Our field crews replace hydraulic hoses beside the broken machine, where there is no mains and no compressed air. We need a manual hose crimper, pumped by hand, that presses steel ferrules onto hose ends and travels in the service van.

1. Volume: 400 a year.
2. Force: 900 kN, summed over the dies, for the whole life of the machine.
3. Dies: it takes our existing sets of eight. Each die is 75 mm long, with a back of 27.5 mm radius. At mid-length it has a 10 mm round peg, 15 mm long, with a catch groove 13 mm behind the back. We crimp within the last 8 mm of closing.
4. Opening: at least 20 mm on the diameter. With the dies out, a fitting 65 mm across must pass through.
5. Effort: at most 450 N at the middle of the grip, also when worn. At most 25 strokes from open to shut without load.
6. Setting: crimp diameter set in steps of 0.1 mm or finer, repeating within 0.2 mm. The fitter must know in a noisy engine room when it is reached.
7. Pumping on after that must do no damage.
8. Mass: at most 40 kg with oil, without dies. It needs a carrying handle that is out of the way in use.
9. Locker in the van: 550 x 500 x 420 mm.
10. The die case travels with the machine: 280 wide, 175 deep, 60 high, 10 kg.
11. It stands free on a bench or tailgate while pumped, and can also be bolted down.
12. Use: outdoors in rain and grit, 2,000 crimps a year for ten years, with no greasing by the crews.
13. Hydraulic ports with parallel G threads, which our spares kits carry.
14. Works cost: at most 1,900 euros.

The designer's answer:

**1. What the brief asks of the oil and the hand**

Eight dies share 900 kN, so each jaw pushes with 113 kN. The shut die backs form a 55 mm circle. I open the jaws by 22 mm, to 77 mm across their seats. The seats' edges stand slightly further in and leave 75.8 mm clear for the 65 mm fitting. The fitter has 450 N, so the force must come from a high pressure and a long lever. I plan for about 500 bar at full crimp, and keep the range up to 700 bar for worn bearings.

**2. One ring piston around the hose**

- *Eight radial cylinders* lose. At 700 bar each needs 1,607 mm², a 45 mm bore. With 10 mm walls they only fit side by side from a radius of 78 mm outward, before any piston length, and there are eight sets of seals.
- *A ring piston with eight slopes* leaves the middle free for the hose and needs two main seals. It runs in a 165 mm bore on a 134.8 mm sleeve, which gives 71.1 cm².

The slope is 1 in 3, so 33 mm of stroke moves each jaw 11 mm. At 1 in 2 the same piston would need about 735 bar. At 1 in 4 the stroke grows to 44 mm, and the head gets longer and heavier.

**3. Sliding faces that nobody greases**

With friction μ on slope and thrust face, jaw force over piston force is (1 − μ/3)/(1/3 + μ) − μ.

- At 0.05 this is 2.52, and 900 kN take about 505 bar.
- At 0.12 it is 2.00, and they take about 635 bar.

Bare steel would need grease to do even that. I therefore put dry bearing plates, 3 mm steel with a PTFE-based face, on the jaws, and a 6 mm ring of the same kind between the jaws and the front plate. The model lists that face only as dark grey paint so far. Each slope plate carries 123 kN. With the jaws shut about 1,450 mm² of it bear, which gives 85 MPa.

**4. Keeping the force inside the head**

The housing is also the cylinder, which saves a piece and its joints. The front plate screws into it with a 184 x 2 mm thread, engaged over about 36 mm. Housing, plate and piston are tempered 42CrMo4. Under the micrometer's flat the wall is 21.5 mm. Taken as that thin all round, its hoop stress at 686 bar is 4.39 × 68.6 = 301 MPa, against a yield of about 500 MPa for tempered bar this thick. The oil port thins the wall locally, so that place needs a pressure test.

Over the spring pockets the piston's sleeve is only 4.8 mm thick, with oil outside it. The jaws therefore shut on each other 2 mm before the piston could reach the plate, and they back the sleeve from within. Their flanks then carry 200 kN on 691 mm², or 290 MPa.

Eight return springs push the piston back with at least 900 N, and sixteen small springs spread the jaws.

**5. Fast closing and a strong last millimetre from one lever**

A full closing swallows 71.1 cm² × 3.3 cm = 235 cm³. The lever gives the plunger a 24 mm stroke.

- A single 24 mm plunger closes in 22 strokes, but takes 22.8 kN × 22/353 = 1,420 N at 505 bar.
- A single 11 mm plunger is light, but takes 103 strokes.

So I use one stepped plunger, 24 and 11 mm. Both steps deliver 10.9 cm³ a stroke up to 13 bar. Then an unloading valve spills the large one, and 2.3 cm³ a stroke remain. At 505 bar the plunger needs 4.8 kN plus 0.46 kN for the 13 bar on the large step. At mid grip, 353 mm from the pivot against 22, that is 328 N, and about 355 N with friction in the pins. Worn bearings set the lever's length: at 635 bar, one 40 mm shorter would take about 490 N.

The overload valve has a 2 mm seat held by 215 N, so it lifts at 686 bar. Both valves discharge straight into the tank.

**6. Telling the fitter when to stop**

The piston's position gives the die diameter. A sprung contact on the piston meets a micrometer spindle and lights a lamp, which works in noise. A valve that stops the pump by itself would add a high-pressure part and a larger battery; the cost target decides for the lamp. The 0.75 mm thread gives 0.5 mm of diameter a turn, and ten ticks make 0.05 mm each. The dial covers the last 10 mm of closing.

**7. A stand that carries head, pump and die case**

The deck is folded from 4 mm steel, 400 x 380 mm and 74 mm high, with holes in its feet. Rubber soles, 3 mm thick, are glued under the feet and bring its top to 77 mm. Two welded rails hold the die case under the deck. Their front lips are low, and in a jolt 10 kg could drop on a foot, so a strap with a cam buckle crosses the front. At five times its weight the case pushes with 490 N. Bowed 15 mm over the 56 mm on either side of the case, the strap then carries 245 × 58/15 = 950 N, and I buy one rated at 2,500 N. A folded stand needs no tooling of its own, which serves the cost.

The bow is 18 x 1.5 mm tube. Upright it would stand in the lever's sweep, so it folds back by 80°. For carrying it rises 15 mm into straight slots that lock it. With the die case aboard, 510 N × 426/4 = 54 N·m on 296 mm³ gives 183 MPa in S355.

**8. Processes for 400 a year**

| Family | Process | What it asks of the shape |
|---|---|---|
| Housing, front plate, piston | turned, milled, drilled; bore honed, sleeve ground | seal lead-ins, thread relief, slopes open to the front |
| Jaws | milled, hardened, ground | stock on sliding faces |
| Bearing plates, deck, rails, brackets, guard | laser, with folding where needed | one thickness a piece |
| Bow, pipe | tube bender | straight ends |
| Pump body | milled aluminium 7075 | straight passages closed by plugs |
| Plunger, pins | turned, case-hardened, ground | chamfers, standard grooves |
| Tank, knob, grip | moulded | draft, even walls |
| Soles | punched from rubber sheet | flat, one thickness |

Castings for head and pump would need patterns and pressure-tight metal, which 400 a year do not repay.

**9. Bought parts**

- U-cups, back-up rings, guide bands, wipers, O-rings and bonded seals
- Check balls, ball plungers for the dies, shoulder screws for the jaws
- G1/4 and G3/8 cutting-ring unions rated at 800 bar
- 9 V battery and holder, switch, lamp
- Strap with cam buckle for the die case
- Strainer, screws, nuts, clips

**10. Order of assembly**

1. Screw the guides into the thrust ring; add the jaws with die locks, slope plates and springs.
2. Fit the piston's seals and return springs, and draw piston and jaw ring together with eight bolts into one pack.
3. Fit the housing's seals and key pin, push the pack in, screw the front plate home and lock it.
4. Add contact, micrometer, guard and saddle; glue the soles under the deck, screw the strap into it and bolt the head on.
5. Build the pump: check valves, relief cartridges, plunger, catch, lever, then tank.
6. Slide the pump onto the pipe and bolt it down; fit the release valve and its stop screw, then the bow.
7. Fit the battery, fill, bleed, and set the dial on a trial ferrule.

**11. Check against the brief**

The model that follows still lacks the aluminium deck and rails, the pull-out front feet, the plunger's wiper or bellows, and the bearing plates' PTFE-based face. All four hold up its release: the feet for safety, the deck and rails because the brief's limit on mass stands, the wiper or bellows because of the grit, and the face because force and effort rest on its low friction.

1. *Volume:* served by the processes above.
2. *Force:* met when new, 1,227 kN at 686 bar. At a friction of 0.12 there are still 975 kN; whether the plates stay below that for life is to be tested.
3. *Dies:* met. The seats are 75 mm long with a 27.5 mm radius, the sockets are 10 mm wide and 16 deep with the ball lock 13 mm behind the seat, and the dial covers 10 mm.
4. *Opening:* met, 22 mm; 75.8 mm clear.
5. *Effort:* met when new, about 355 N. Worn, at 635 bar, it is 490 × 313/353 = 434 N. That leaves 16 N on a guessed friction, so the limit isn't shown to be kept, and the pull must be measured with worn plates before release. Strokes met, 22.
6. *Setting:* steps met, 0.05 mm; signal met, by the lamp. Repeatability to be tested: I estimate that the plate's give makes a 900 kN crimp 0.09 mm larger than a light one.
7. *Pumping on:* to be tested. The valve limits the pressure, but I expect small spots at the plate's lock-screw holes, the oil way's mouth and the peg sockets to reach yield. Their fatigue life over 20,000 crimps has to be worked out first, and the holes moved or their edges rounded if it falls short.
8. *Mass:* **missed**, about 42.5 kg by estimate. I keep the head's walls. The deck and rails must become aluminium: at 6 mm, about as stiff as now, they save 875 cm³ × (7.85 − 1.5 × 2.7) g/cm³ = 3.3 kg, which leaves 0.8 kg for the front feet. Their strength, their price and the die case's headroom have to be worked out, and the whole weighed. The handle folds away.
9. *Locker:* met, 525 x 444 x 370 mm with the lever down and the bow locked upright.
10. *Die case:* met, in a space of 286 x 180 x 64 mm, with the strap across the front to secure it.
11. *Standing free:* **partly missed.** At full crimp force it stands while the lever works in the lower third of its sweep. At the top of the sweep the pull, about 297 N square to the lever, makes about 126 N·m about the front toes, against some 83 from the weight, so it tips. It must then be bolted down. The deck needs pull-out front feet, their reach worked out for the worn pull at the top of the sweep and the lighter deck, and rubber soles of their own. That pull, 297 × 434/355 = 363 N, drags forward with 363 × sin 66° = 332 N, while 392 N of weight and 148 N of the pull press the soles down: a friction of 0.61. Whether they slide on a wet tailgate has to be tested; until they are shown to hold, heavy strokes there must stay in the lower third, or the stand be bolted down.
12. *Weather and life:* to be tested. Wipers guard the head's two sliding seals, but the pump's plunger has none and must get a wiper or a bellows. The return springs reach 1,260 MPa with the head shut, which rules out a powered pump. Whether their wire lasts 20,000 swings up from 660 MPa by hand is still to be calculated.
13. *Ports:* met, G1/4 and G3/8.
14. *Cost:* not costed, so the 1,900 euros stay open until every piece is priced, which must come before release. The lamp, the folded stand and the housing that doubles as cylinder serve it.

design.py (build123d, millimetres) builds the pieces and their assembly, and ends with product, the parts list, where each made piece names the folder of its shop programs. Part 1 of 3:

FILE: design.py
"""Hand-pump hose crimper on a folded stand."""
from math import acos, atan, cos, degrees, pi, radians, sin, sqrt, tan

from build123d import *

# ---- Stand
SHEET, BEND_R = 4, 4
DECK_W, DECK_D, DECK_H = 400, 380, 77
SKIRT_Z, ARCH_R, FRONT_LEG, REAR_LEG = 51, 30, 42, 80
FOOT_X, TOE_R, TOE_Y, REAR_HOLE_Y, FOOT_HOLE = 175, 14, -7, 362, 9
SOLE_L, SOLE_T = 32, 3  # DECK_H counts from the floor, with the soles
STRAP_Y, STRAP_Z, STRAP_W, STRAP_T, STRAP_TAIL, STRAP_BUCKLE = 12, 40, 25, 2, 10, (60, 10, 34)
SPARE_HOLES, SPARE_D = [(-145, 90), (50, 214), (43, 129), (52, 18), (65, 32), (67, 9)], 7
RAIL_X, RAIL_Y, RAIL_Z, RAIL_W, RAIL_L, RAIL_H = 147, 30, 5, 33, 174, 33
HANGER_L, TAB_W, TAB_H, TAB_OUT = 104, 17, 26, 2
LIP_W, LIP_L, LIP_ANGLE = 22, 16, 10
BOW_Y, BOW_Z, BOW_LEAN, BOW_FOLD, BOW_LIFT = 155, 83, 23, 80, 15
BOW_D, BOW_WALL, BOW_H, BOW_R, BOW_TAIL, BOW_FLAT, BOW_ARM = 18, 1.5, 263, 58, 14, 100, 30
BOW_VENT_Z, BOW_VENT_D = 115, 3  # drains the bath before the powder coat
BOW_X = DECK_W / 2 + SHEET + BOW_D / 2
BRACKET_FRONT, BRACKET_REAR, BRACKET_TOP, BRACKET_CUT, BRACKET_R = -30, 60, 58, 15, 25
BRACKET_SCREWS = [(-18, -23), (48, -23)]
M3_FREE, M4_FREE, M6_FREE, M8_FREE = 3.4, 4.5, 6.6, 9

# ---- Head: z runs back from its face, x is up, angles run clockwise from the top
HEAD_X, HEAD_Y, HEAD_Z = -93, 94, 195
HEAD_R, HEAD_L, FACE_R, BEVEL_L, RING_L = 110, 136, 97, 19, 78
REAR_R, REAR_BEVEL, BACK_R = 105, 22, 95
PLATE_R, PLATE_T, PLATE_PITCH, THROAT_R, DISH_R, DISH_DEPTH = 92, 44, 2, 40, 80, 21
THROAT_L, THROAT_FLARE = 3, 3
LOCK_R, LOCK_ANGLE, LOCK_D, LOCK_FREE, LOCK_L = 85, -45, 6.5, 32, 40
WRENCH_R, WRENCH_D, WRENCH_Z = 56.5, 6, 17
JAWS, JAW_L, JAW_W, JAW_HEEL, OPEN_R, TRAVEL = 8, 75, 29, 14, 38.5, 11
SLOPE = 1 / 3  # 1.5 of stroke closes the jaws by 1 on the diameter
STROKE, SLOPE_ANGLE, SHUT_R, STEP = TRAVEL / SLOPE, degrees(atan(SLOPE)), OPEN_R - TRAVEL, 360 / JAWS
THRUST_T, THRUST_R = 6, 64
PISTON_CLEAR = 2  # the jaws shut on each other this far before the piston could reach the plate, so they always back its sleeve against the oil
JAW_Z, PISTON_Z, RIM_T = PLATE_T + THRUST_T, PLATE_T + STROKE, PLATE_T - PISTON_CLEAR
PAD_T, PAD_W, PAD_L, PAD_START, PAD_SCREWS, PAD_SINK, PAD_THREAD = 3, 25, 70, 8, (10, 46), 7.3, 6.2  # bearing plates on the slopes
GUIDE_R, GUIDE_NECK, GUIDE_HEAD, GUIDE_THREAD = 56, (5.5, 3), (8.5, 2.4), 5  # DIN 923 M4
GUIDE_SLOT, GUIDE_LIP, GUIDE_TEE, GUIDE_DEPTH = 5.7, 2.8, 9, 5.8
PEG_D, PEG_DEPTH, DETENT_X, DETENT_ROOM, DETENT_L = 10, 16, 13, 7, 12  # the die lock lies outside the ring that the shut jaws form
DETENT_SEAT = (JAW_L - PEG_D) / 2 - DETENT_L
COIL_R, COIL_Z, COIL_POCKET, COIL_DEPTH = 32.5, (28.5, 46.5), 7.5, 7.25
# 71 cm2 of piston: 900 kN take 505 bar at the bearing plates' friction of 0.05, and 635 bar at 0.12
BORE_R, SLEEVE_R, ROOT_R, PLAY = 82.5, 67.5, 2.5, 0.1
WALL_Z, SLOPE_END, SLEEVE_END, HOLLOW_R, WAIST_R, GROOVE_R, RIB = 107, 154, 172, 57, 43, 10, 3
RETURN_R, RETURN_POCKET, RETURN_DEPTH, RETURN_BOLT_L, RETURN_HEAD_ROOM = 56, 13.2, 72, 110, 12
CUP_DEPTH, CUP_W, BACKUP_T, BAND_T, BAND_W, WIPER_T, WIPER_W, WIPER_LIP = 7.5, 8, 1.5, 1.5, 6, 4, 4, 2
# Where the grooves for seal, guide band and wiper begin
PISTON_SEALS, SLEEVE_SEALS = (PISTON_Z + 16.5, PISTON_Z + 8, PISTON_Z + WIPER_LIP), (WALL_Z + 3, WALL_Z + 15, HEAD_L - WIPER_LIP - WIPER_W)
KEY_R, KEY_D, KEY_L, KEY_IN = 85, 6, 50, 10  # keeps the piston from turning
PORT_X, PORT_Y, PORT_Z, PORT_D, PORT_PITCH = -60, 79.5, WALL_Z, 13.157, 1.337  # G1/4, ISO 1179-1
PORT_DEPTH, PORT_DRILL, PORT_WAY, PORT_ROOM = 12.2, 14.3, 26.5, 30  # room for a 19 mm socket spanner
SADDLE_W, SADDLE_L, SADDLE_H, SADDLE_WEB, SADDLE_FOOT = 58, 48, 46, 12, 8
SADDLE_PITCH, SADDLE_X, SADDLE_BOLT_Y, SADDLE_BOLT_X = 32, -84, 28, 20

# ---- Micrometer and signal, in the head's frame turned by DIAL_ANGLE
DIAL_ANGLE, SEAT_X, SEAT_W, DIAL_X = 49, 104, 40, 137.5
MOUNT_Z, MOUNT_T, MOUNT_TOE, MOUNT_FOOT, MOUNT_SCREWS = 40, 12, 12, 4, 11
GUARD_T, GUARD_W, GUARD_TOP, GUARD_L, GUARD_R = 1.5, 34, 159, 106, 1.5
GUARD_EDGE = [(REAR_R, MOUNT_Z), (REAR_R, HEAD_L - REAR_BEVEL), (BACK_R, HEAD_L), (BACK_R, MOUNT_Z + GUARD_L)]
MOUNT_W, MOUNT_TOP = GUARD_W - 2 * GUARD_T - 0.4, GUARD_TOP - GUARD_T - 0.3
GUARD_SCREW_X, BOX_X, BOX_Z, BOX, BOX_WALL, BOX_LID, BOX_LUG = 125, 139.5, 54, (36, 25, 62), 2, 0.8, 8
CELL, CELL_H = (26.5, 48.5, 17.5), 5.4  # IEC 6LR61
LID_ARMS, LID_BARB = (-CELL[0] / 2 - 0.15, CELL[0] / 2 + 0.15), 10
MOUNT_THREADS = [(GUARD_SCREW_X, -1, 7.5), (GUARD_SCREW_X, 1, 7.5), (BOX_X, 1, 6)]
TOGGLE_AT, LAMP_Z, PANEL_HOLE, WIRE_Z, WIRE_D = (149, 74), 60, 6.2, 84, 6
BARREL_R, BARREL_L, COLLAR_R, COLLAR_T, SPIGOT_R = 8, 28, 11, 3, 6
DIAL_R, DIAL_L, DIAL_CAP, DIAL_PITCH, DIAL_TURNS, DIAL_SET = 11, 30, 6.5, 0.75, 20, 6
TICKS, TICK_R, TICK_L, SPINDLE_THREAD = 10, 9.9, 3, 26
DIAL_TRAVEL = DIAL_TURNS * DIAL_PITCH
FEELER_TRAVEL = DIAL_TRAVEL + 2
STRIKER_T, STRIKER_W, STRIKER_X, STRIKER_CRANK, STRIKER_Z, STRIKER_SCREWS = 3, 19, 62, 112, 125, 4.5
BUSH_D, BUSH_L, BUSH_FLANGE, FEELER_D, FEELER_L, FEELER_HEAD, FEELER_Z = 7, 9, 2, 4, 49, 3, 93
BUSH_BORE, FEELER_THREAD, TAG_T, TAG_L, RETURN_X, RETURN_THREAD, HOLDER_AT = 4.1, 12, 0.5, 8, 114, 8.5, (8, 80)
DIAL_Z = MOUNT_Z - BARREL_L - DIAL_TRAVEL - DIAL_CAP  # the dial's face, at zero
SPINDLE_L = FEELER_Z - STROKE - DIAL_Z

# ---- Pump: its origin lies on the deck under the plunger
# A stroke gives 10.9 cm3 up to 13 bar and 2.3 above; 505 bar take 328 N at mid grip, 355 with the pins' friction
PUMP_X, PUMP_Y, AXIS_H = 132, 250, 45
BODY_W, BODY_TOP, BODY_REAR, SHOULDER_H, NOSE_H = 68, 102.5, 43, 75, 90
FLANGE_R, FLANGE_Y, FLANGE_T, TANK_SEAT_R, TANK_SEAT_L = 44, -46, 8, 40.3, 12
FRONT_Y = FLANGE_Y - TANK_SEAT_L
EAR_GAP, EAR_FRONT, EAR_R, PIVOT_Y, PIVOT_H, PIVOT_D, PIVOT_L = 39.4, 8, 13, 20, 129, 10, 77
PUMP_FOOT_W, PUMP_FOOT_H, PUMP_FOOT_Y, PUMP_FOOT_L, PUMP_BOLT_X = 120, 15, -7, 34, 45
PUMP_SCREWS, PUMP_THREAD = [(-23, 33), (23, 33)], 16.5  # from below, against the lever's prying
LUG_T, CATCH_Y, CATCH_H, CATCH_D, CATCH_SPAN, CATCH_BACK, CATCH_LEGS = 5, -34, 93.5, 3.5, 15, -18, (21, 50)
BIG_D, BIG_FLOOR, SMALL_D, SMALL_FLOOR = 24, 63, 11, 14
LOW_H, INLET_H, HIGH_H, OUTLET_H, TRANSFER_Y, RISER_Y = 65, 33.5, 17, 52, -17, 26  # oil ways
WAY_D, RISER_D, CHAMBER_D, BALL_D, VALVE_DEPTH, PLUG_SINK, INLET_DEPTH = 5, 7, 9, 6.5, 21, 6, 22.5
LOW_D = 7  # the unloader's way lets a deburring tool reach the transfer way's mouth
LOW_END, DRAIN_END, TRANSFER_REACH, RISER_DEPTH, RELIEF_PORT, ROD_THREAD, RELEASE_THREAD = -10, 22.5, 58, 82, 12, 17, (9.5, 14)
PLUG_L, PLUG_HEAD, PLUG_AF, PLUG_ROOM, PLUG_NOSE, PLUG_THREAD, WASHER_T = 8, 4.5, 16, 24, 7, 8.5, 1.5  # M10 x 1
INLET_HEAD, INLET_KEY, INLET_SOCKET = 3.5, 5, 4
OUTLET_D = 16.662
RELIEF_AF, RELIEF_L, RELIEF_FLOOR, RELIEF_SEAT, RELIEF_BORE, POPPET_FLANGE, RELIEF_LIFT, RELIEF_THREAD, RELIEF_WAY = 16, 49, 4, 2, 10.2, 6, 1, 13, 3
RELEASE_H, RELEASE_TILT, RELEASE_SEAT, RELEASE_FACE, BOSS_R, BOSS_X = 40, 13, 10, 39, 11, 42
SEAT_D, LAND_D, DRAIN_D, DRAIN_AT, STEM_D, STEM_L = 4, 10, 6, 14, 7, 43.5
RELEASE_PITCH, RELEASE_TURNS, STOP_AT, STOP_SINK, STOP_THREAD = 1, 2, 17, 3.5, 10.5  # a screw in the stem's waist ends the opening
KNOB_R, KNOB_T, KNOB_WALL, KNOB_LOBES, KNOB_HUB, KNOB_BORE, KNOB_SEAT = 24, 14, 2.5, 14, 12, 6.94, 9
KNOB_PIN_D, KNOB_PIN_Z = 3, 4.5
TANK_R, TANK_L, TANK_WALL, TANK_DRAFT, DOME_H, DOME_FLAT = 42, 196, 3, 0.5, 17, 12
WELL_R, CAP_H, CAP_R, CAP_T, CAP_THREAD, CAP_PITCH, CAP_L, MARK_AT, VENT_D, FILL_H = 13, 26, 11.5, 16, 16, 1.5, 14, 5, 1.6, 17
CAP_SEAL_R, CAP_SEAL_T, CAP_WAY, CAP_WAY_Z = 10.3, 1.6, 3, -1.25
TANK_FOOT_W, TANK_FOOT_X, TANK_FOOT_T, ROD_HOLE = 114, 21, 14, 8.4
LEVER_LOW, LEVER_HIGH, LEVER_POSE, LEVER_ARM, LEVER_RISE, LEVER_L = 0, 66, 50, 22, 5, 415
HEAD_W, HEAD_T, HEAD_END, FORK_W, FORK_END, ROOF_T, HEEL_X = 35, 32, 92, 25, 42, 6, -21
PIN_D, PIN_L, TUBE_D, TUBE_WALL, SOCKET_L, CROSS_PIN_X, CROSS_PIN_D = 10, 44, 26, 2, 40, 75, 6
FORK_R, EYE_D, SOCKET_D, LUG_HOLE = 6.5, 4.5, 26.1, 3.7
CHEEK_R, CHEEK_END = 14, 33  # the cheeks round the plunger pin clear the pump body by 0.5 with the lever down
SLEEVE_D, SLEEVE_L, SLEEVE_BORE, GRIP_L, GRIP_END, GRIP_BORE, GRIP_VENT = 32, 48, 26.3, 124, 4, 25, 5
GRIP_SHAPE = [(15.5, 0), (15.6, 14), (17.3, 40), (18.3, 68), (17.3, 94), (16, 108), (17.8, 120)]
GRIP_RIBS, GRIP_PITCH, GRIP_FIELD = 25, 3, (57, 42, 10.5)
PIPE_D, PIPE_WALL, PIPE_R, PIPE_TURNS = 8, 2, 16, (48, 69)  # ISO 8434-1 unions, series 8S: each end is straight for two nuts' heights
UNION_L, UNION_DEPTH, ELBOW_OUT = 32, 17, 42

# Coil springs: wire, outside diameter, active coils, free length, fitted length
COIL_GAP = 2 * TRAVEL * sin(radians(STEP / 2))
BALL_SEAT, BALL_SPRING = (sqrt(BALL_D ** 2 - d ** 2) / 2 for d in (WAY_D, 5.6))  # from the ball's centre
SPRINGS = {
    "Jaw spring": (1, 7, 9, 26.5, 2 * COIL_DEPTH + COIL_GAP),
    "Return spring": (1.8, 12.5, 28, 135, STROKE + RETURN_DEPTH - THRUST_T),  # 900 N in all with the piston home
    "Feeler spring": (0.5, 6.5, 12, 31, STRIKER_Z - BUSH_FLANGE - FEELER_Z - FEELER_HEAD),
    "Check spring": (0.4, 6.4, 8, 12.5, VALVE_DEPTH + WASHER_T - PLUG_L - BALL_SEAT - BALL_SPRING),
    "Overload spring": (1.8, 9.5, 10, 38.2, 29),  # 690 bar, 130 a turn; still 2.6 of lift with the screw at its thread's end
    "Unloader spring": (0.6, 9, 8, 43.5, 29),  # 13 bar
    "Catch spring": (0.6, 5.5, 16, 30, 25),
}
CATCH_PULL = SPRINGS["Catch spring"][4] + (LUG_T - EAR_GAP) / 2


def on_lever(forward, up, angle):
    """A place ahead of and above the pivot, in the frame of the lever at that angle."""
    return Vector(forward, up).rotate(Axis.Z, -angle)


PIN_AT = on_lever(LEVER_ARM, 0, (LEVER_LOW + LEVER_HIGH) / 2)
EYE_AT = on_lever(PIVOT_Y - CATCH_Y, CATCH_H + CATCH_SPAN - PIVOT_H, LEVER_LOW)
EYE_R = CATCH_H + CATCH_SPAN - BODY_TOP
HEEL_R = PIVOT_H - BODY_TOP + HEEL_X * sin(radians(LEVER_HIGH))
CATCH_LEAN = degrees(acos((BODY_TOP + CATCH_D / 2 - CATCH_H) / CATCH_SPAN))
STRIKER_THREADS = [Vector(STRIKER_X, side * STRIKER_SCREWS, SLEEVE_END).rotate(Axis.Z, DIAL_ANGLE) for side in (-1, 1)]
TAG_Y = BOX_Z + BOX[2] / 2 - WIRE_Z
BOX_SCREWS = (BOX_Z - BOX_LUG, BOX_Z + BOX[2] + BOX_LUG)
RELEASE = Plane((0, RISER_Y, RELEASE_H), (0, 1, 0), (cos(radians(RELEASE_TILT)), 0, sin(radians(RELEASE_TILT))))
DRAIN = RELEASE.offset(DRAIN_AT).origin
STOP = RELEASE.offset(RELEASE_SEAT + STOP_AT).origin + (0, BODY_REAR - RISER_Y, 0)
PIPE_START = Vector(HEAD_X + PORT_Y + UNION_L - UNION_DEPTH, HEAD_Y + PORT_Z, HEAD_Z + PORT_X)
PIPE_END = Vector(PUMP_X - UNION_L + UNION_DEPTH, PUMP_Y + BODY_REAR + ELBOW_OUT, DECK_H + OUTLET_H)
PIPE_PATH = [PIPE_START, Vector(PIPE_TURNS[0], PIPE_START.Y, PIPE_START.Z), Vector(PIPE_TURNS[1], PIPE_END.Y, PIPE_END.Z), PIPE_END]
SADDLE_HOLES = [(side * SADDLE_BOLT_X, SADDLE_BOLT_Y) for side in (-1, 1)]
DECK_HOLES = [(HEAD_X + x, HEAD_Y + HEAD_L + y, M8_FREE) for x, y in SADDLE_HOLES]
DECK_HOLES += [(PUMP_X + side * PUMP_BOLT_X, PUMP_Y + PUMP_FOOT_Y, M6_FREE) for side in (-1, 1)] + [(x, y, SPARE_D) for x, y in SPARE_HOLES]
DECK_HOLES += [(PUMP_X + x, PUMP_Y + y, M8_FREE) for x, y in PUMP_SCREWS]


def slope_at(z):
    """Radius of the piston's slopes, with the jaws open."""
    return OPEN_R + JAW_HEEL + SLOPE * (JAW_Z + JAW_L - z)


def seal_grooves(r, side, starts):
    """Root, start and end of the grooves for a seal, a guide band and a wiper. side: 1 in a bore, -1 on a piston."""
    return [(r + side * deep, z, z + wide) for z, deep, wide in zip(starts, (CUP_DEPTH, BAND_T, WIPER_T), (CUP_W + BACKUP_T, BAND_W + 0.2, WIPER_W))]


# The back of a jaw: x runs down the slope, z points out of it
JAW_BACK = Plane((slope_at(JAW_Z), 0, JAW_Z), (-SLOPE, 0, 1), (1, 0, SLOPE))
FLANKS = [Plane(Vector(TRAVEL, 0) + Vector(COIL_R, 0).rotate(Axis.Z, side * STEP / 2), (0, 0, 1),
                Vector(0, side).rotate(Axis.Z, side * STEP / 2)) for side in (1, -1)]

# ---- Turned outlines, as (radius, z)
HOUSING_OUT = [(FACE_R, 0), (HEAD_R, BEVEL_L), (HEAD_R, RING_L), (REAR_R, HEAD_L - REAR_BEVEL), (BACK_R, HEAD_L)]
HOUSING_IN = [(PLATE_R + 2, 0), (PLATE_R, 2), (PLATE_R, RIM_T), (BORE_R + 1, RIM_T), (BORE_R, RIM_T + 3), (BORE_R, WALL_Z - 1), (BORE_R - 1, WALL_Z),
              (SLEEVE_R + ROOT_R, WALL_Z), (SLEEVE_R, WALL_Z + 2), (SLEEVE_R, HEAD_L - WIPER_LIP), (SLEEVE_R + 1.5, HEAD_L - WIPER_LIP), (SLEEVE_R + 1.5, HEAD_L)]
HOUSING_GROOVES = [(PLATE_R + 0.3, RIM_T - 4, RIM_T)] + seal_grooves(SLEEVE_R - PLAY, 1, SLEEVE_SEALS)
PLATE_OUT = [(PLATE_R - 1.5, 0), (PLATE_R, 1.5), (PLATE_R, RIM_T - 1.5), (PLATE_R - 1.5, RIM_T), (THRUST_R + PISTON_CLEAR, RIM_T), (THRUST_R, PLATE_T)]
PLATE_IN = [(DISH_R, 0), (THROAT_R, DISH_DEPTH), (THROAT_R, DISH_DEPTH + THROAT_L), (THROAT_R + THROAT_FLARE, PLATE_T)]
PISTON_OUT = [(BORE_R - 1.5, PISTON_Z), (BORE_R - 1.5, PISTON_Z + WIPER_LIP), (BORE_R - 2 * PLAY, PISTON_Z + WIPER_LIP), (BORE_R - 2 * PLAY, PISTON_SEALS[1] + 3),
              (BORE_R - PLAY, PISTON_SEALS[1] + 4), (BORE_R - PLAY, WALL_Z - 2.5), (BORE_R - 1.5, WALL_Z - 1), (SLEEVE_R + 4, WALL_Z - 1), (SLEEVE_R + 4, WALL_Z),
              (SLEEVE_R - PLAY, WALL_Z), (SLEEVE_R - PLAY, SLEEVE_END - 3), (SLEEVE_R - 1.2, SLEEVE_END)]
PISTON_GROOVES = seal_grooves(BORE_R, -1, PISTON_SEALS)
WAIST = (WAIST_R, JAW_Z + (slope_at(JAW_Z) - RIB - WAIST_R) / SLOPE)
RECESS_Z = PISTON_Z + THRUST_T + PISTON_CLEAR
PISTON_CONE = [(THRUST_R + 2, PISTON_Z), (THRUST_R + 2, RECESS_Z), (slope_at(RECESS_Z) - RIB, RECESS_Z), WAIST]
PISTON_HOLLOW = [WAIST, (WAIST_R + THROAT_FLARE, SLOPE_END), (HOLLOW_R, SLOPE_END), (HOLLOW_R, SLEEVE_END)]

BARREL_OUT = [(BARREL_R - 0.5, -BARREL_L), (BARREL_R, 0.5 - BARREL_L), (BARREL_R, -COLLAR_T), (COLLAR_R, -COLLAR_T), (COLLAR_R, 0),
              (SPIGOT_R + 0.015, 0), (SPIGOT_R + 0.015, MOUNT_T - 0.5), (SPIGOT_R - 0.5, MOUNT_T)]
BARREL_GLAND = (BARREL_R - 1.1, 2 - BARREL_L, 4 - BARREL_L)
SCALE_Z = DIAL_Z + DIAL_L - MOUNT_Z
INDEX_LINE = (SCALE_Z, SCALE_Z + DIAL_TRAVEL - 1)
BARREL_TICKS = [(BARREL_R - 0.2, SCALE_Z + k * DIAL_PITCH, SCALE_Z + k * DIAL_PITCH + 0.4) for k in range(0, DIAL_TURNS + 1, 2)]
DIAL_OUT = [(DIAL_R - 1, 0), (DIAL_R, 1), (DIAL_R, DIAL_L - 10), (DIAL_R - 1, DIAL_L - 4), (DIAL_R - 1, DIAL_L)]
DIAL_IN = [(BARREL_R + 0.6, DIAL_L), (BARREL_R + 0.15, DIAL_L - 1), (BARREL_R + 0.15, DIAL_CAP), (3, DIAL_CAP), (3, 0.5), (8.5, 0.5), (8.5, 0)]
CLIP_Z = MOUNT_Z + MOUNT_T - DIAL_Z

SPINDLE_OUT = [(2.5, 0.5), (3.025, 1), (3.025, DIAL_CAP), (3.25, DIAL_CAP), (4, DIAL_CAP + 0.75), (4, SPINDLE_L - 0.75), (3.25, SPINDLE_L)]
SPINDLE_GROOVE = (3, CLIP_Z - 0.05, CLIP_Z + 0.7)
BUSH_OUT = [(5, -BUSH_FLANGE), (5, 0), (BUSH_D / 2 - 0.1, 0), (BUSH_D / 2 - 0.1, BUSH_L - 0.5), (BUSH_D / 2 - 0.5, BUSH_L)]
BUSH_GROOVE = (3, STRIKER_T + 0.2, STRIKER_T + 0.95)
FEELER_STOP, FEELER_NUT = STRIKER_Z - BUSH_FLANGE - FEELER_Z - FEELER_TRAVEL, STRIKER_Z + BUSH_L - FEELER_Z
FEELER_OUT = [(3.5, 0), (4, 0.5), (4, FEELER_HEAD), (2.5, FEELER_HEAD), (2.5, FEELER_STOP), (FEELER_D / 2, FEELER_STOP), (FEELER_D / 2, FEELER_L - 0.5), (1.5, FEELER_L)]
PLUNGER_OUT = [(SMALL_D / 2 - 0.6, -90), (SMALL_D / 2 - 0.03, -89), (SMALL_D / 2 - 0.03, -48), (BIG_D / 2 - 0.6, -48), (BIG_D / 2 - 0.03, -47.4),
               (BIG_D / 2 - 0.03, -13), (9, -10), (9, 8), (8, 9)]
PLUNGER_GLANDS, PLUNGER_SLOT = [(3.5, -87.5, -83), (10, -46, -42.7)], 4.4
PLUG_OUT = [(1.6, -PLUG_L - PLUG_NOSE), (2, 0.4 - PLUG_L - PLUG_NOSE), (2, -PLUG_L), (4.3, -PLUG_L), (5, 0.7 - PLUG_L), (5, 0)]
STUD_RELIEF = (4.25, -1.5, 0)
INLET_OUT = [(4.3, -PLUG_L), (5, 0.7 - PLUG_L), (5, 0), (6.5, 0), (6.5, INLET_HEAD - 0.5), (6, INLET_HEAD)]
STUD_OUT = [(4.3, -PLUG_L - 3), (5, -2.3 - PLUG_L), (5, 0)]
CONE = tan(radians(30))
POPPET_TOP = POPPET_FLANGE + 12
POPPET_OUT = [(RELIEF_SEAT / 2 - 0.7 * CONE, -0.7), (RELIEF_SEAT / 2 + 2 * CONE, 2), (RELIEF_SEAT / 2 + 2 * CONE, POPPET_FLANGE - 2), (4.95, POPPET_FLANGE - 2), (4.95, POPPET_FLANGE),
              (2.7, POPPET_FLANGE), (2.7, POPPET_TOP - 0.4), (2.3, POPPET_TOP)]
STEM_THREAD = (21, RELEASE_FACE - RELEASE_SEAT + 1.5)
STEM_OUT = [(SEAT_D / 2 - 1.5 * CONE, -1.5), (SEAT_D / 2 + 2 * CONE, 2), (SEAT_D / 2 + 2 * CONE, 6.5), (LAND_D / 2 - 0.5, 6.5), (LAND_D / 2 - 0.05, 7), (LAND_D / 2 - 0.05, STEM_THREAD[0]),
            (6, STEM_THREAD[0] + 1), (6, STEM_THREAD[1] - 1), (5, STEM_THREAD[1]), (STEM_D / 2, STEM_THREAD[1]), (STEM_D / 2, STEM_L - 0.5), (STEM_D / 2 - 0.5, STEM_L)]
STEM_GLAND, STEM_WAIST = (3.5, 8.3, 10.7), (3, STOP_AT - 2 - RELEASE_TURNS * RELEASE_PITCH, STEM_THREAD[0])
TANK_GLAND = (TANK_SEAT_R - 1.6, FRONT_Y + 3, FRONT_Y + 6.4)
CAP_OUT = [(CAP_THREAD / 2 - 1, -CAP_L), (CAP_THREAD / 2, 1 - CAP_L), (CAP_THREAD / 2, 0), (CAP_R, 0), (CAP_R, CAP_T - 1), (CAP_R - 1, CAP_T)]
CAP_RELIEF = (CAP_THREAD / 2 - 1, -2.5, 0)
SLEEVE_OUT = [(SLEEVE_D / 2 - 1, 0), (SLEEVE_D / 2, 1), (SLEEVE_D / 2, SLEEVE_L - 1), (SLEEVE_D / 2 - 1, SLEEVE_L)]
# Pins: diameter, length, width between the clips, groove diameter, clip thickness (DIN 6799)
PINS = {"Pivot pin": (PIVOT_D, PIVOT_L, BODY_W + 0.4, 8, 1), "Plunger pin": (PIN_D, PIN_L, HEAD_W + 0.4, 8, 1)}

UP = (Align.CENTER, Align.CENTER, Align.MIN)
DOWN = (Align.CENTER, Align.CENTER, Align.MAX)
CUT = Mode.SUBTRACT


# ---- Features
def spin(outline, mode=Mode.ADD, plane=Plane.XY):
    """Revolves what lies between an outline and the plane's z axis."""
    with BuildSketch(plane.location * Plane.XZ.location) as half:
        Polygon(*dict.fromkeys([(0, outline[0][1]), *outline, (0, outline[-1][1])]), align=None)
    revolve(half.sketch, Axis(plane.origin, plane.z_dir), mode=mode)


def ring(section, mode=Mode.ADD):
    with BuildSketch(Plane.XZ) as half:
        Polygon(*section, align=None)
    revolve(half.sketch, Axis.Z, mode=mode)


def groove(root, start, end):
    ring([(root, start), (HEAD_R, start), (HEAD_R, end), (root, end)], CUT)


def point(d, angle=140):
    """Length of a drill's point."""
    return d / 2 / tan(radians(angle / 2))


VALVE_DRILL = VALVE_DEPTH - point(CHAMBER_D) + point(WAY_D)


def hole(at, into, d, depth, flat=False, angle=140):
    tip = [] if flat else [(0, depth + point(d, angle))]
    spin([(d / 2, 0), (d / 2, depth)] + tip, CUT, Plane(at, z_dir=into))


def tapped(at, into, d, pitch, depth, drilled=None):
    """A thread of that depth, in a hole that is drilled two pitches deeper."""
    hole(at, into, round(d - pitch, 1), drilled or depth + 2 * pitch)
    hole(at, into, d, depth, flat=True)


def polar(r, angle, z=0):
    return Vector(r, 0, z).rotate(Axis.Z, angle)


def hexagon(flats, high, plane=Plane.XY, mode=Mode.ADD):
    with BuildSketch(plane) as s:
        RegularPolygon(flats / 2, 6, major_radius=False)
    extrude(s.sketch, high, mode=mode)


def socket(key, top, depth):
    hole((0, 0, top), (0, 0, -1), key, depth + 0.5)
    hexagon(key, -depth, Plane.XY.offset(top), CUT)


def make_turned(outline, grooves=(), bore=0):
    with BuildPart() as p:
        spin(outline)
        for g in grooves:
            groove(*g)
        if bore:
            Hole(bore / 2)
    return p.part


# ---- Stand
def make_deck():
    """Stands free while the grip is pressed downward; a forward pull on the raised lever at full force needs it bolted down through its feet."""
    with BuildPart() as p:
        with BuildSketch(Plane.XZ):
            with Locations((0, (DECK_H + SOLE_T) / 2)):
                RectangleRounded(DECK_W, DECK_H - SOLE_T, BEND_R + SHEET)
                RectangleRounded(DECK_W - 2 * SHEET, DECK_H - SOLE_T - 2 * SHEET, BEND_R, mode=CUT)
            Rectangle(2 * (FOOT_X - TOE_R), 4 * SHEET, mode=CUT)
        extrude(amount=-DECK_D)
        with BuildSketch(Plane.YZ):
            with Locations(((FRONT_LEG + DECK_D - REAR_LEG) / 2, 0)):
                RectangleRounded(DECK_D - REAR_LEG - FRONT_LEG, 2 * SKIRT_Z, ARCH_R)
        extrude(amount=DECK_W, both=True, mode=CUT)
        with BuildSketch(Plane.XY.offset(SOLE_T)):
            with Locations((-FOOT_X, 0), (FOOT_X, 0)):
                SlotCenterToCenter(-2 * TOE_Y, 2 * TOE_R, rotation=90)
        extrude(amount=SHEET)
        for side in (-1, 1):
            for y in (TOE_Y, REAR_HOLE_Y):
                hole((side * FOOT_X, y, SOLE_T), (0, 0, 1), FOOT_HOLE, SHEET, flat=True)
            for y, z in BRACKET_SCREWS:
                hole((side * DECK_W / 2, BOW_Y + y, BOW_Z + z), (-side, 0, 0), M6_FREE, SHEET, flat=True)
            hole((side * DECK_W / 2, STRAP_Y, STRAP_Z), (-side, 0, 0), M6_FREE, SHEET, flat=True)
        for x, y, d in DECK_HOLES:
            hole((x, y, DECK_H), (0, 0, -1), d, SHEET, flat=True)
    return p.part


def angle_section(wide, high, t, r):
    """A bent angle with its outer corner at the origin."""
    with BuildSketch() as s:
        Polygon((0, 0), (wide, 0), (wide, t), (t, t), (t, high), (0, high), align=None)
        fillet(s.vertices().sort_by_distance((t, t))[0], r)
        fillet(s.vertices().sort_by_distance((0, 0))[0], r + t)
    return s.sketch


def make_sole():
    """About the hole for the bolt that can hold the foot down."""
    with BuildPart() as p:
        with BuildSketch():
            with Locations((0, SOLE_L / 2)):
                SlotCenterToCenter(SOLE_L, 2 * TOE_R, rotation=90)
            Circle(FOOT_HOLE / 2, mode=CUT)
        extrude(amount=SOLE_T)
    return p.part


def make_rail(side):
    """Carries the die case. side: 1 on the left, -1 on the right."""
    hang = DECK_H - SHEET - RAIL_Z
    with BuildPart() as p:
        with BuildSketch(Plane.XZ):
            add(angle_section(RAIL_W, hang, SHEET, BEND_R))
        extrude(amount=-RAIL_L)
        with BuildSketch(Plane.YZ):
            with Locations((0, hang)):
                RectangleRounded(2 * (RAIL_L - HANGER_L), 2 * (hang - RAIL_H), SHEET)
        extrude(amount=SHEET, mode=CUT)
        with BuildSketch(Plane((RAIL_W, RAIL_L + TAB_OUT + BEND_R + SHEET, 0), (0, -1, 0), (-1, 0, 0))):
            add(angle_section(2 * (BEND_R + SHEET), TAB_H, SHEET, BEND_R))
        extrude(amount=TAB_W)
        with BuildSketch(Plane((RAIL_W, 0, 0), (0, -1, 0), (-1, 0, 0))):
            with BuildLine():
                Line((0, SHEET / 2), (TAB_OUT, SHEET / 2))
                turn = JernArc((TAB_OUT, SHEET / 2), (1, 0), BEND_R + SHEET / 2, LIP_ANGLE)
                PolarLine(turn @ 1, LIP_L - TAB_OUT, LIP_ANGLE)
            trace(line_width=SHEET)
        extrude(amount=LIP_W)
    return p.part if side > 0 else mirror(p.part, Plane.YZ)


def bracket_outline():
    """About the bow's pivot; the bow's second bolt runs in the curved slot. Lifted upright, both bolts rise into the straight slots, which lock the bow."""
    low = SKIRT_Z - BOW_Z
    with BuildSketch() as s:
        Polygon((BRACKET_FRONT, low), (BRACKET_REAR, low), (BRACKET_REAR, BRACKET_TOP), (BRACKET_FRONT + BRACKET_CUT, BRACKET_TOP), (BRACKET_FRONT, BRACKET_TOP - BRACKET_CUT), align=None)
        fillet(s.vertices().sort_by_distance((BRACKET_REAR, BRACKET_TOP))[0], BRACKET_R)
        fillet(s.vertices().group_by(Axis.Y)[0], SHEET)
        with Locations(*BRACKET_SCREWS):
            Circle(M6_FREE / 2, mode=CUT)
        play = (M6_FREE - 6) / 2
        with Locations(*[(0, z + (BOW_LIFT - play) / 2) for z in (0, BOW_ARM)]):
            SlotCenterToCenter(BOW_LIFT - play, M6_FREE, rotation=90, mode=CUT)
        with BuildLine(mode=Mode.PRIVATE) as way:
            CenterArc((0, 0), BOW_ARM, 90, degrees(play / BOW_ARM) - BOW_FOLD)
        SlotArc(way.edge(), M6_FREE, mode=CUT)
    return s.sketch


def make_bow_bracket():
    with BuildPart() as p:
        extrude(bracket_outline(), SHEET)
    return p.part


def make_bow():
    flat_top = BOW_FLAT - BOW_TAIL
    round_from = flat_top + 1.2 * BOW_D
    flat_x, flat_w = BOW_X - BOW_D / 2 + BOW_WALL, pi * (BOW_D - BOW_WALL) / 2 + BOW_WALL
    with BuildPart() as p:
        with BuildLine() as way:
            FilletPolyline((BOW_X, 0, round_from), (BOW_X, 0, BOW_H), (0, 0, BOW_H), radius=BOW_R)
        with BuildSketch(Plane.XY.offset(round_from)):
            with Locations((BOW_X, 0)):
                Circle(BOW_D / 2)
                Circle(BOW_D / 2 - BOW_WALL, mode=CUT)
        sweep(path=way.wire())
        with BuildSketch(Plane.XY.offset(-BOW_TAIL)):
            with Locations((flat_x, 0)):
                SlotOverall(flat_w, 2 * BOW_WALL, rotation=90)
        extrude(amount=BOW_FLAT)
        for wall, mode in ((0, Mode.ADD), (BOW_WALL, CUT)):
            for share in (0, 0.999):
                thick = 2 * BOW_WALL + 0.02 + share * (BOW_D - 2 * BOW_WALL - 0.02)
                with BuildSketch(Plane.XY.offset(round_from if share else flat_top)):
                    with Locations((BOW_X - BOW_D / 2 + thick / 2, 0)):
                        SlotOverall(flat_w + share * (BOW_D - flat_w) - 2 * wall, thick - 2 * wall, rotation=90)
            loft(ruled=True, mode=mode)
        for z in (0, BOW_ARM):
            hole((BOW_X, 0, z), (-1, 0, 0), M6_FREE, BOW_D)
        hole((BOW_X, 0, BOW_VENT_Z), (0, 1, 0), BOW_VENT_D, BOW_D)
        mirror(about=Plane.YZ)
    return p.part


def make_saddle():
    with BuildPart() as p:
        with BuildSketch(Plane.YZ) as s:
            Polygon((0, 0), (SADDLE_L, 0), (SADDLE_L, SADDLE_FOOT), (SADDLE_WEB, SADDLE_FOOT), (SADDLE_WEB, SADDLE_H), (0, SADDLE_H), align=None)
        extrude(amount=SADDLE_W / 2, both=True)
        for x, y in SADDLE_HOLES:
            hole((x, y, 0), (0, 0, 1), M8_FREE, SADDLE_FOOT)
        for side in (-1, 1):
            hole((side * SADDLE_PITCH / 2, 0, HEAD_Z + SADDLE_X - DECK_H), (0, 1, 0), M8_FREE, SADDLE_WEB)
    return p.part


# ---- Head
def make_housing():
    with BuildPart() as p:
        spin(HOUSING_OUT)
        spin(HOUSING_IN, CUT)
        for r, start, end in HOUSING_GROOVES:
            spin([(r, start), (r, end)], CUT)
        with Locations(Rot(0, 0, DIAL_ANGLE) * Pos(SEAT_X, 0, 0)):
            Box(HEAD_R, SEAT_W, HEAD_L, align=(Align.MIN, Align.CENTER, Align.MIN), mode=CUT)
        for side in (-1, 1):
            tapped(Vector(SEAT_X, side * MOUNT_SCREWS, MOUNT_Z - MOUNT_TOE / 2).rotate(Axis.Z, DIAL_ANGLE), polar(-1, DIAL_ANGLE), 4, 0.7, 7.2)
            tapped((SADDLE_X, side * SADDLE_PITCH / 2, HEAD_L), (0, 0, -1), 8, 1.25, 12.5)
        hole(polar(KEY_R, DIAL_ANGLE, HEAD_L), (0, 0, -1), KEY_D, KEY_IN + 1)
        port = (PORT_X, PORT_Y, PORT_Z)
        hole(port, (0, 1, 0), PORT_ROOM, HEAD_R, flat=True)
        tapped(port, (0, -1, 0), PORT_D, PORT_PITCH, PORT_DEPTH, PORT_DRILL)
        hole(port, (0, -1, 0), WAY_D, PORT_WAY)
    return p.part


def make_front_plate():
    """Of tempered stock. At 900 kN it gives 0.14 under the jaws, which is 0.09 on the crimp, with 205 MPa round its rim."""
    with BuildPart() as p:
        spin(PLATE_OUT)
        spin(PLATE_IN, CUT)
        for half in (0, 180):
            hole(polar(WRENCH_R, half - STEP / 2), (0, 0, 1), WRENCH_D, WRENCH_Z, flat=True)
            hole(polar(LOCK_R, half + LOCK_ANGLE), (0, 0, 1), LOCK_D, LOCK_FREE)
            hole(polar(LOCK_R, half + LOCK_ANGLE), (0, 0, 1), 5, PLATE_T)
    return p.part


def thrust_outline():
    with BuildSketch() as s:
        Circle(THRUST_R)
        Circle(THROAT_R, mode=CUT)
    return s.sketch


def make_thrust_ring():
    """Carries the jaws' guides and the return springs, and doesn't turn with the front plate."""
    with BuildPart() as p:
        extrude(thrust_outline(), THRUST_T)
        with PolarLocations(GUIDE_R, JAWS):
            Hole(4 / 2)
        with PolarLocations(RETURN_R, JAWS, STEP / 2):
            Hole(6 / 2)
    return p.part

def make_piston():
    with BuildPart() as p:
        add(make_turned(PISTON_OUT, PISTON_GROOVES))
        fillet(p.edges().filter_by(GeomType.CIRCLE).filter_by_position(Axis.Z, WALL_Z - 0.1, WALL_Z + 0.1).sort_by(SortBy.RADIUS)[0], ROOT_R)
        spin(PISTON_CONE + PISTON_HOLLOW, CUT)
        for k in range(JAWS):
            with BuildSketch(Rot(0, 0, k * STEP) * JAW_BACK.location * Pos(0, 0, -GROOVE_R) * Rot(0, 90, 0)):
                SlotCenterToCenter(PAD_W, 2 * GROOVE_R, rotation=90)
            extrude(amount=1.5 * JAW_L, mode=CUT)
            spring, bolt = (polar(RETURN_R, (k + 0.5) * STEP, z) for z in (PISTON_Z, SLEEVE_END))
            hole(spring, (0, 0, 1), RETURN_POCKET, RETURN_DEPTH, flat=True)
            hole(bolt, (0, 0, -1), RETURN_HEAD_ROOM, SLEEVE_END - SLOPE_END, angle=118)
            hole(bolt, (0, 0, -1), M6_FREE, SLEEVE_END - PISTON_Z - RETURN_DEPTH)
        for at in STRIKER_THREADS:
            tapped(at, (0, 0, -1), 4, 0.7, 8.5)
    return p.part

def make_jaw():
    """Drawn open, about the head's axis."""
    shoulder = TRAVEL + JAW_W / 2 / tan(radians(STEP / 2))
    back = JAW_BACK.offset(-PAD_T)
    with BuildPart() as p:
        with BuildSketch(Plane.XY.offset(JAW_Z)):
            Polygon((TRAVEL, 0), (shoulder, -JAW_W / 2), (BORE_R, -JAW_W / 2), (BORE_R, JAW_W / 2), (shoulder, JAW_W / 2), align=None)
            with Locations((TRAVEL, 0)):
                Circle(SHUT_R, mode=CUT)
        extrude(amount=JAW_L)
        split(bisect_by=back, keep=Keep.BOTTOM)
        with BuildSketch(Plane.YZ):  # T-slot for the guide pin
            for wide, start in ((GUIDE_SLOT, 0), (GUIDE_TEE, GUIDE_LIP)):
                with Locations((0, JAW_Z + GUIDE_DEPTH)):
                    Rectangle(wide, GUIDE_DEPTH - start, align=(Align.CENTER, Align.MAX))
        extrude(amount=BORE_R, mode=CUT)
        hole((SHUT_R, 0, JAW_Z + JAW_L / 2), (1, 0, 0), PEG_D, TRAVEL + PEG_DEPTH)  # takes the 10 mm peg of a die
        hole((OPEN_R + DETENT_X, 0, JAW_Z), (0, 0, 1), DETENT_ROOM, DETENT_SEAT, flat=True)
        hole((OPEN_R + DETENT_X, 0, JAW_Z), (0, 0, 1), 5, JAW_L / 2, flat=True)
        for flank in FLANKS:
            for z in COIL_Z:
                hole(flank.origin + (0, 0, JAW_Z + z), -flank.z_dir, COIL_POCKET, COIL_DEPTH, flat=True)
        for x in PAD_SCREWS:
            tapped(back.from_local_coords((PAD_START + x, 0, 0)), -back.z_dir, 3, 0.5, PAD_THREAD)
    return p.part


def pad_outline():
    with BuildSketch() as s:
        with Locations((PAD_L / 2, 0)):
            RectangleRounded(PAD_L, PAD_W - 0.4, 2)
    return s.sketch


def make_slope_plate():
    with BuildPart() as p:
        extrude(pad_outline(), PAD_T)
        with Locations(*[(x, 0, PAD_T) for x in PAD_SCREWS]):
            CounterSinkHole(M3_FREE / 2, PAD_SINK / 2, counter_sink_angle=90)
    return p.part


def make_spring(name):
    wire, outer, _, _, fitted = SPRINGS[name]
    return make_ring(outer - 2 * wire, outer, fitted)


# ---- Micrometer and signal
def make_dial_bracket():
    wide, top = MOUNT_W, MOUNT_TOP
    with BuildPart() as p:
        with BuildSketch(Plane.XY.offset(MOUNT_Z)) as s:
            Polygon((SEAT_X, -wide / 2), (top, -wide / 2), (top, wide / 2), (SEAT_X, wide / 2), align=None)
            fillet(s.vertices().group_by(Axis.X)[-1], GUARD_R + 0.5)
            with Locations((DIAL_X, 0)):
                Circle(SPIGOT_R, mode=CUT)
        extrude(amount=MOUNT_T)
        with Locations((SEAT_X, 0, MOUNT_Z)):
            Box(MOUNT_FOOT, wide, MOUNT_TOE, align=(Align.MIN, Align.CENTER, Align.MAX))
        for side in (-1, 1):
            hole((SEAT_X, side * MOUNT_SCREWS, MOUNT_Z - MOUNT_TOE / 2), (1, 0, 0), M4_FREE, MOUNT_FOOT)
        for x, side, depth in MOUNT_THREADS:
            tapped((x, side * wide / 2, MOUNT_Z + MOUNT_T / 2), (0, -side, 0), 3, 0.5, depth)
        tapped((RETURN_X, 0, MOUNT_Z + MOUNT_T), (0, 0, -1), 3, 0.5, RETURN_THREAD)
    return p.part


def make_dial_barrel():
    """One ring of the scale is 1 mm of crimp diameter."""
    with BuildPart() as p:
        add(make_turned(BARREL_OUT, [BARREL_GLAND] + BARREL_TICKS, bore=8))
        hole((0, 0, -BARREL_L), (0, 0, 1), 8.5, BARREL_L - 4)
        with BuildSketch(Plane.YZ.offset(BARREL_R - 0.3)):
            SlotCenterPoint((0, sum(INDEX_LINE) / 2), (0, INDEX_LINE[0]), 1)
        extrude(amount=1, mode=CUT)
    return p.part


def make_dial():
    """One tick is 0.05 mm of crimp diameter."""
    with BuildPart() as p:
        spin(DIAL_OUT)
        spin(DIAL_IN, CUT)
        with PolarLocations(TICK_R, TICKS):
            with Locations((0, 0, DIAL_L)):
                Cylinder(0.5, TICK_L, align=DOWN, mode=CUT)
    return p.part


def make_dial_spindle():
    return make_turned(SPINDLE_OUT, [SPINDLE_GROOVE])


GUARD_HOLES = {1: [(GUARD_SCREW_X, BOX_SCREWS[0], M3_FREE), (BOX_X, WIRE_Z, WIRE_D)] + [(BOX_X, z, M3_FREE) for z in BOX_SCREWS],
               -1: [(GUARD_SCREW_X, BOX_SCREWS[0], M3_FREE), (*TOGGLE_AT, PANEL_HOLE)]}


def make_guard():
    with BuildPart() as p:
        with BuildSketch(Plane.XY.offset(MOUNT_Z)):
            RectangleRounded(2 * GUARD_TOP, GUARD_W, GUARD_R + GUARD_T)
            RectangleRounded(2 * (GUARD_TOP - GUARD_T), GUARD_W - 2 * GUARD_T, GUARD_R, mode=CUT)
        extrude(amount=GUARD_L)
        with BuildSketch(Plane.XZ):
            Polygon(*GUARD_EDGE, (GUARD_TOP + 1, MOUNT_Z + GUARD_L), (GUARD_TOP + 1, MOUNT_Z), align=None)
        extrude(amount=GUARD_W, both=True, mode=Mode.INTERSECT)
        for side, holes in GUARD_HOLES.items():
            for x, z, d in holes:
                hole((x, 0, z), (0, side, 0), d, GUARD_W)
        hole((GUARD_TOP, 0, LAMP_Z), (-1, 0, 0), PANEL_HOLE, GUARD_T)
    return p.part


STRIKER_ENDS = (STRIKER_X - 6, DIAL_X + 9)


def make_striker():
    t, rear = STRIKER_T, SLEEVE_END + STRIKER_T
    with BuildPart() as p:
        with BuildSketch(Plane.XZ) as s:
            Polygon((STRIKER_ENDS[0], rear), (STRIKER_CRANK + t, rear), (STRIKER_CRANK + t, STRIKER_Z + t), (STRIKER_ENDS[1], STRIKER_Z + t),
                    (STRIKER_ENDS[1], STRIKER_Z), (STRIKER_CRANK, STRIKER_Z), (STRIKER_CRANK, SLEEVE_END), (STRIKER_ENDS[0], SLEEVE_END), align=None)
            for corner, r in (((STRIKER_CRANK, SLEEVE_END), t), ((STRIKER_CRANK + t, STRIKER_Z + t), t), ((STRIKER_CRANK + t, rear), 2 * t), ((STRIKER_CRANK, STRIKER_Z), 2 * t)):
                fillet(s.vertices().sort_by_distance(corner)[0], r)
        extrude(amount=STRIKER_W / 2, both=True)
        hole((DIAL_X, 0, STRIKER_Z), (0, 0, 1), BUSH_D, t)
        hole((KEY_R, 0, SLEEVE_END), (0, 0, 1), M6_FREE, t)
        for side in (-1, 1):
            hole((STRIKER_X, side * STRIKER_SCREWS, SLEEVE_END), (0, 0, 1), M4_FREE, t)
    return p.part


def make_feeler_bush():
    return make_turned(BUSH_OUT, [BUSH_GROOVE], BUSH_BORE)


def make_feeler():
    """The insulated contact: it meets the spindle at the set diameter, and gives way after that. Its two nuts set the micrometer's zero."""
    return make_turned(FEELER_OUT)
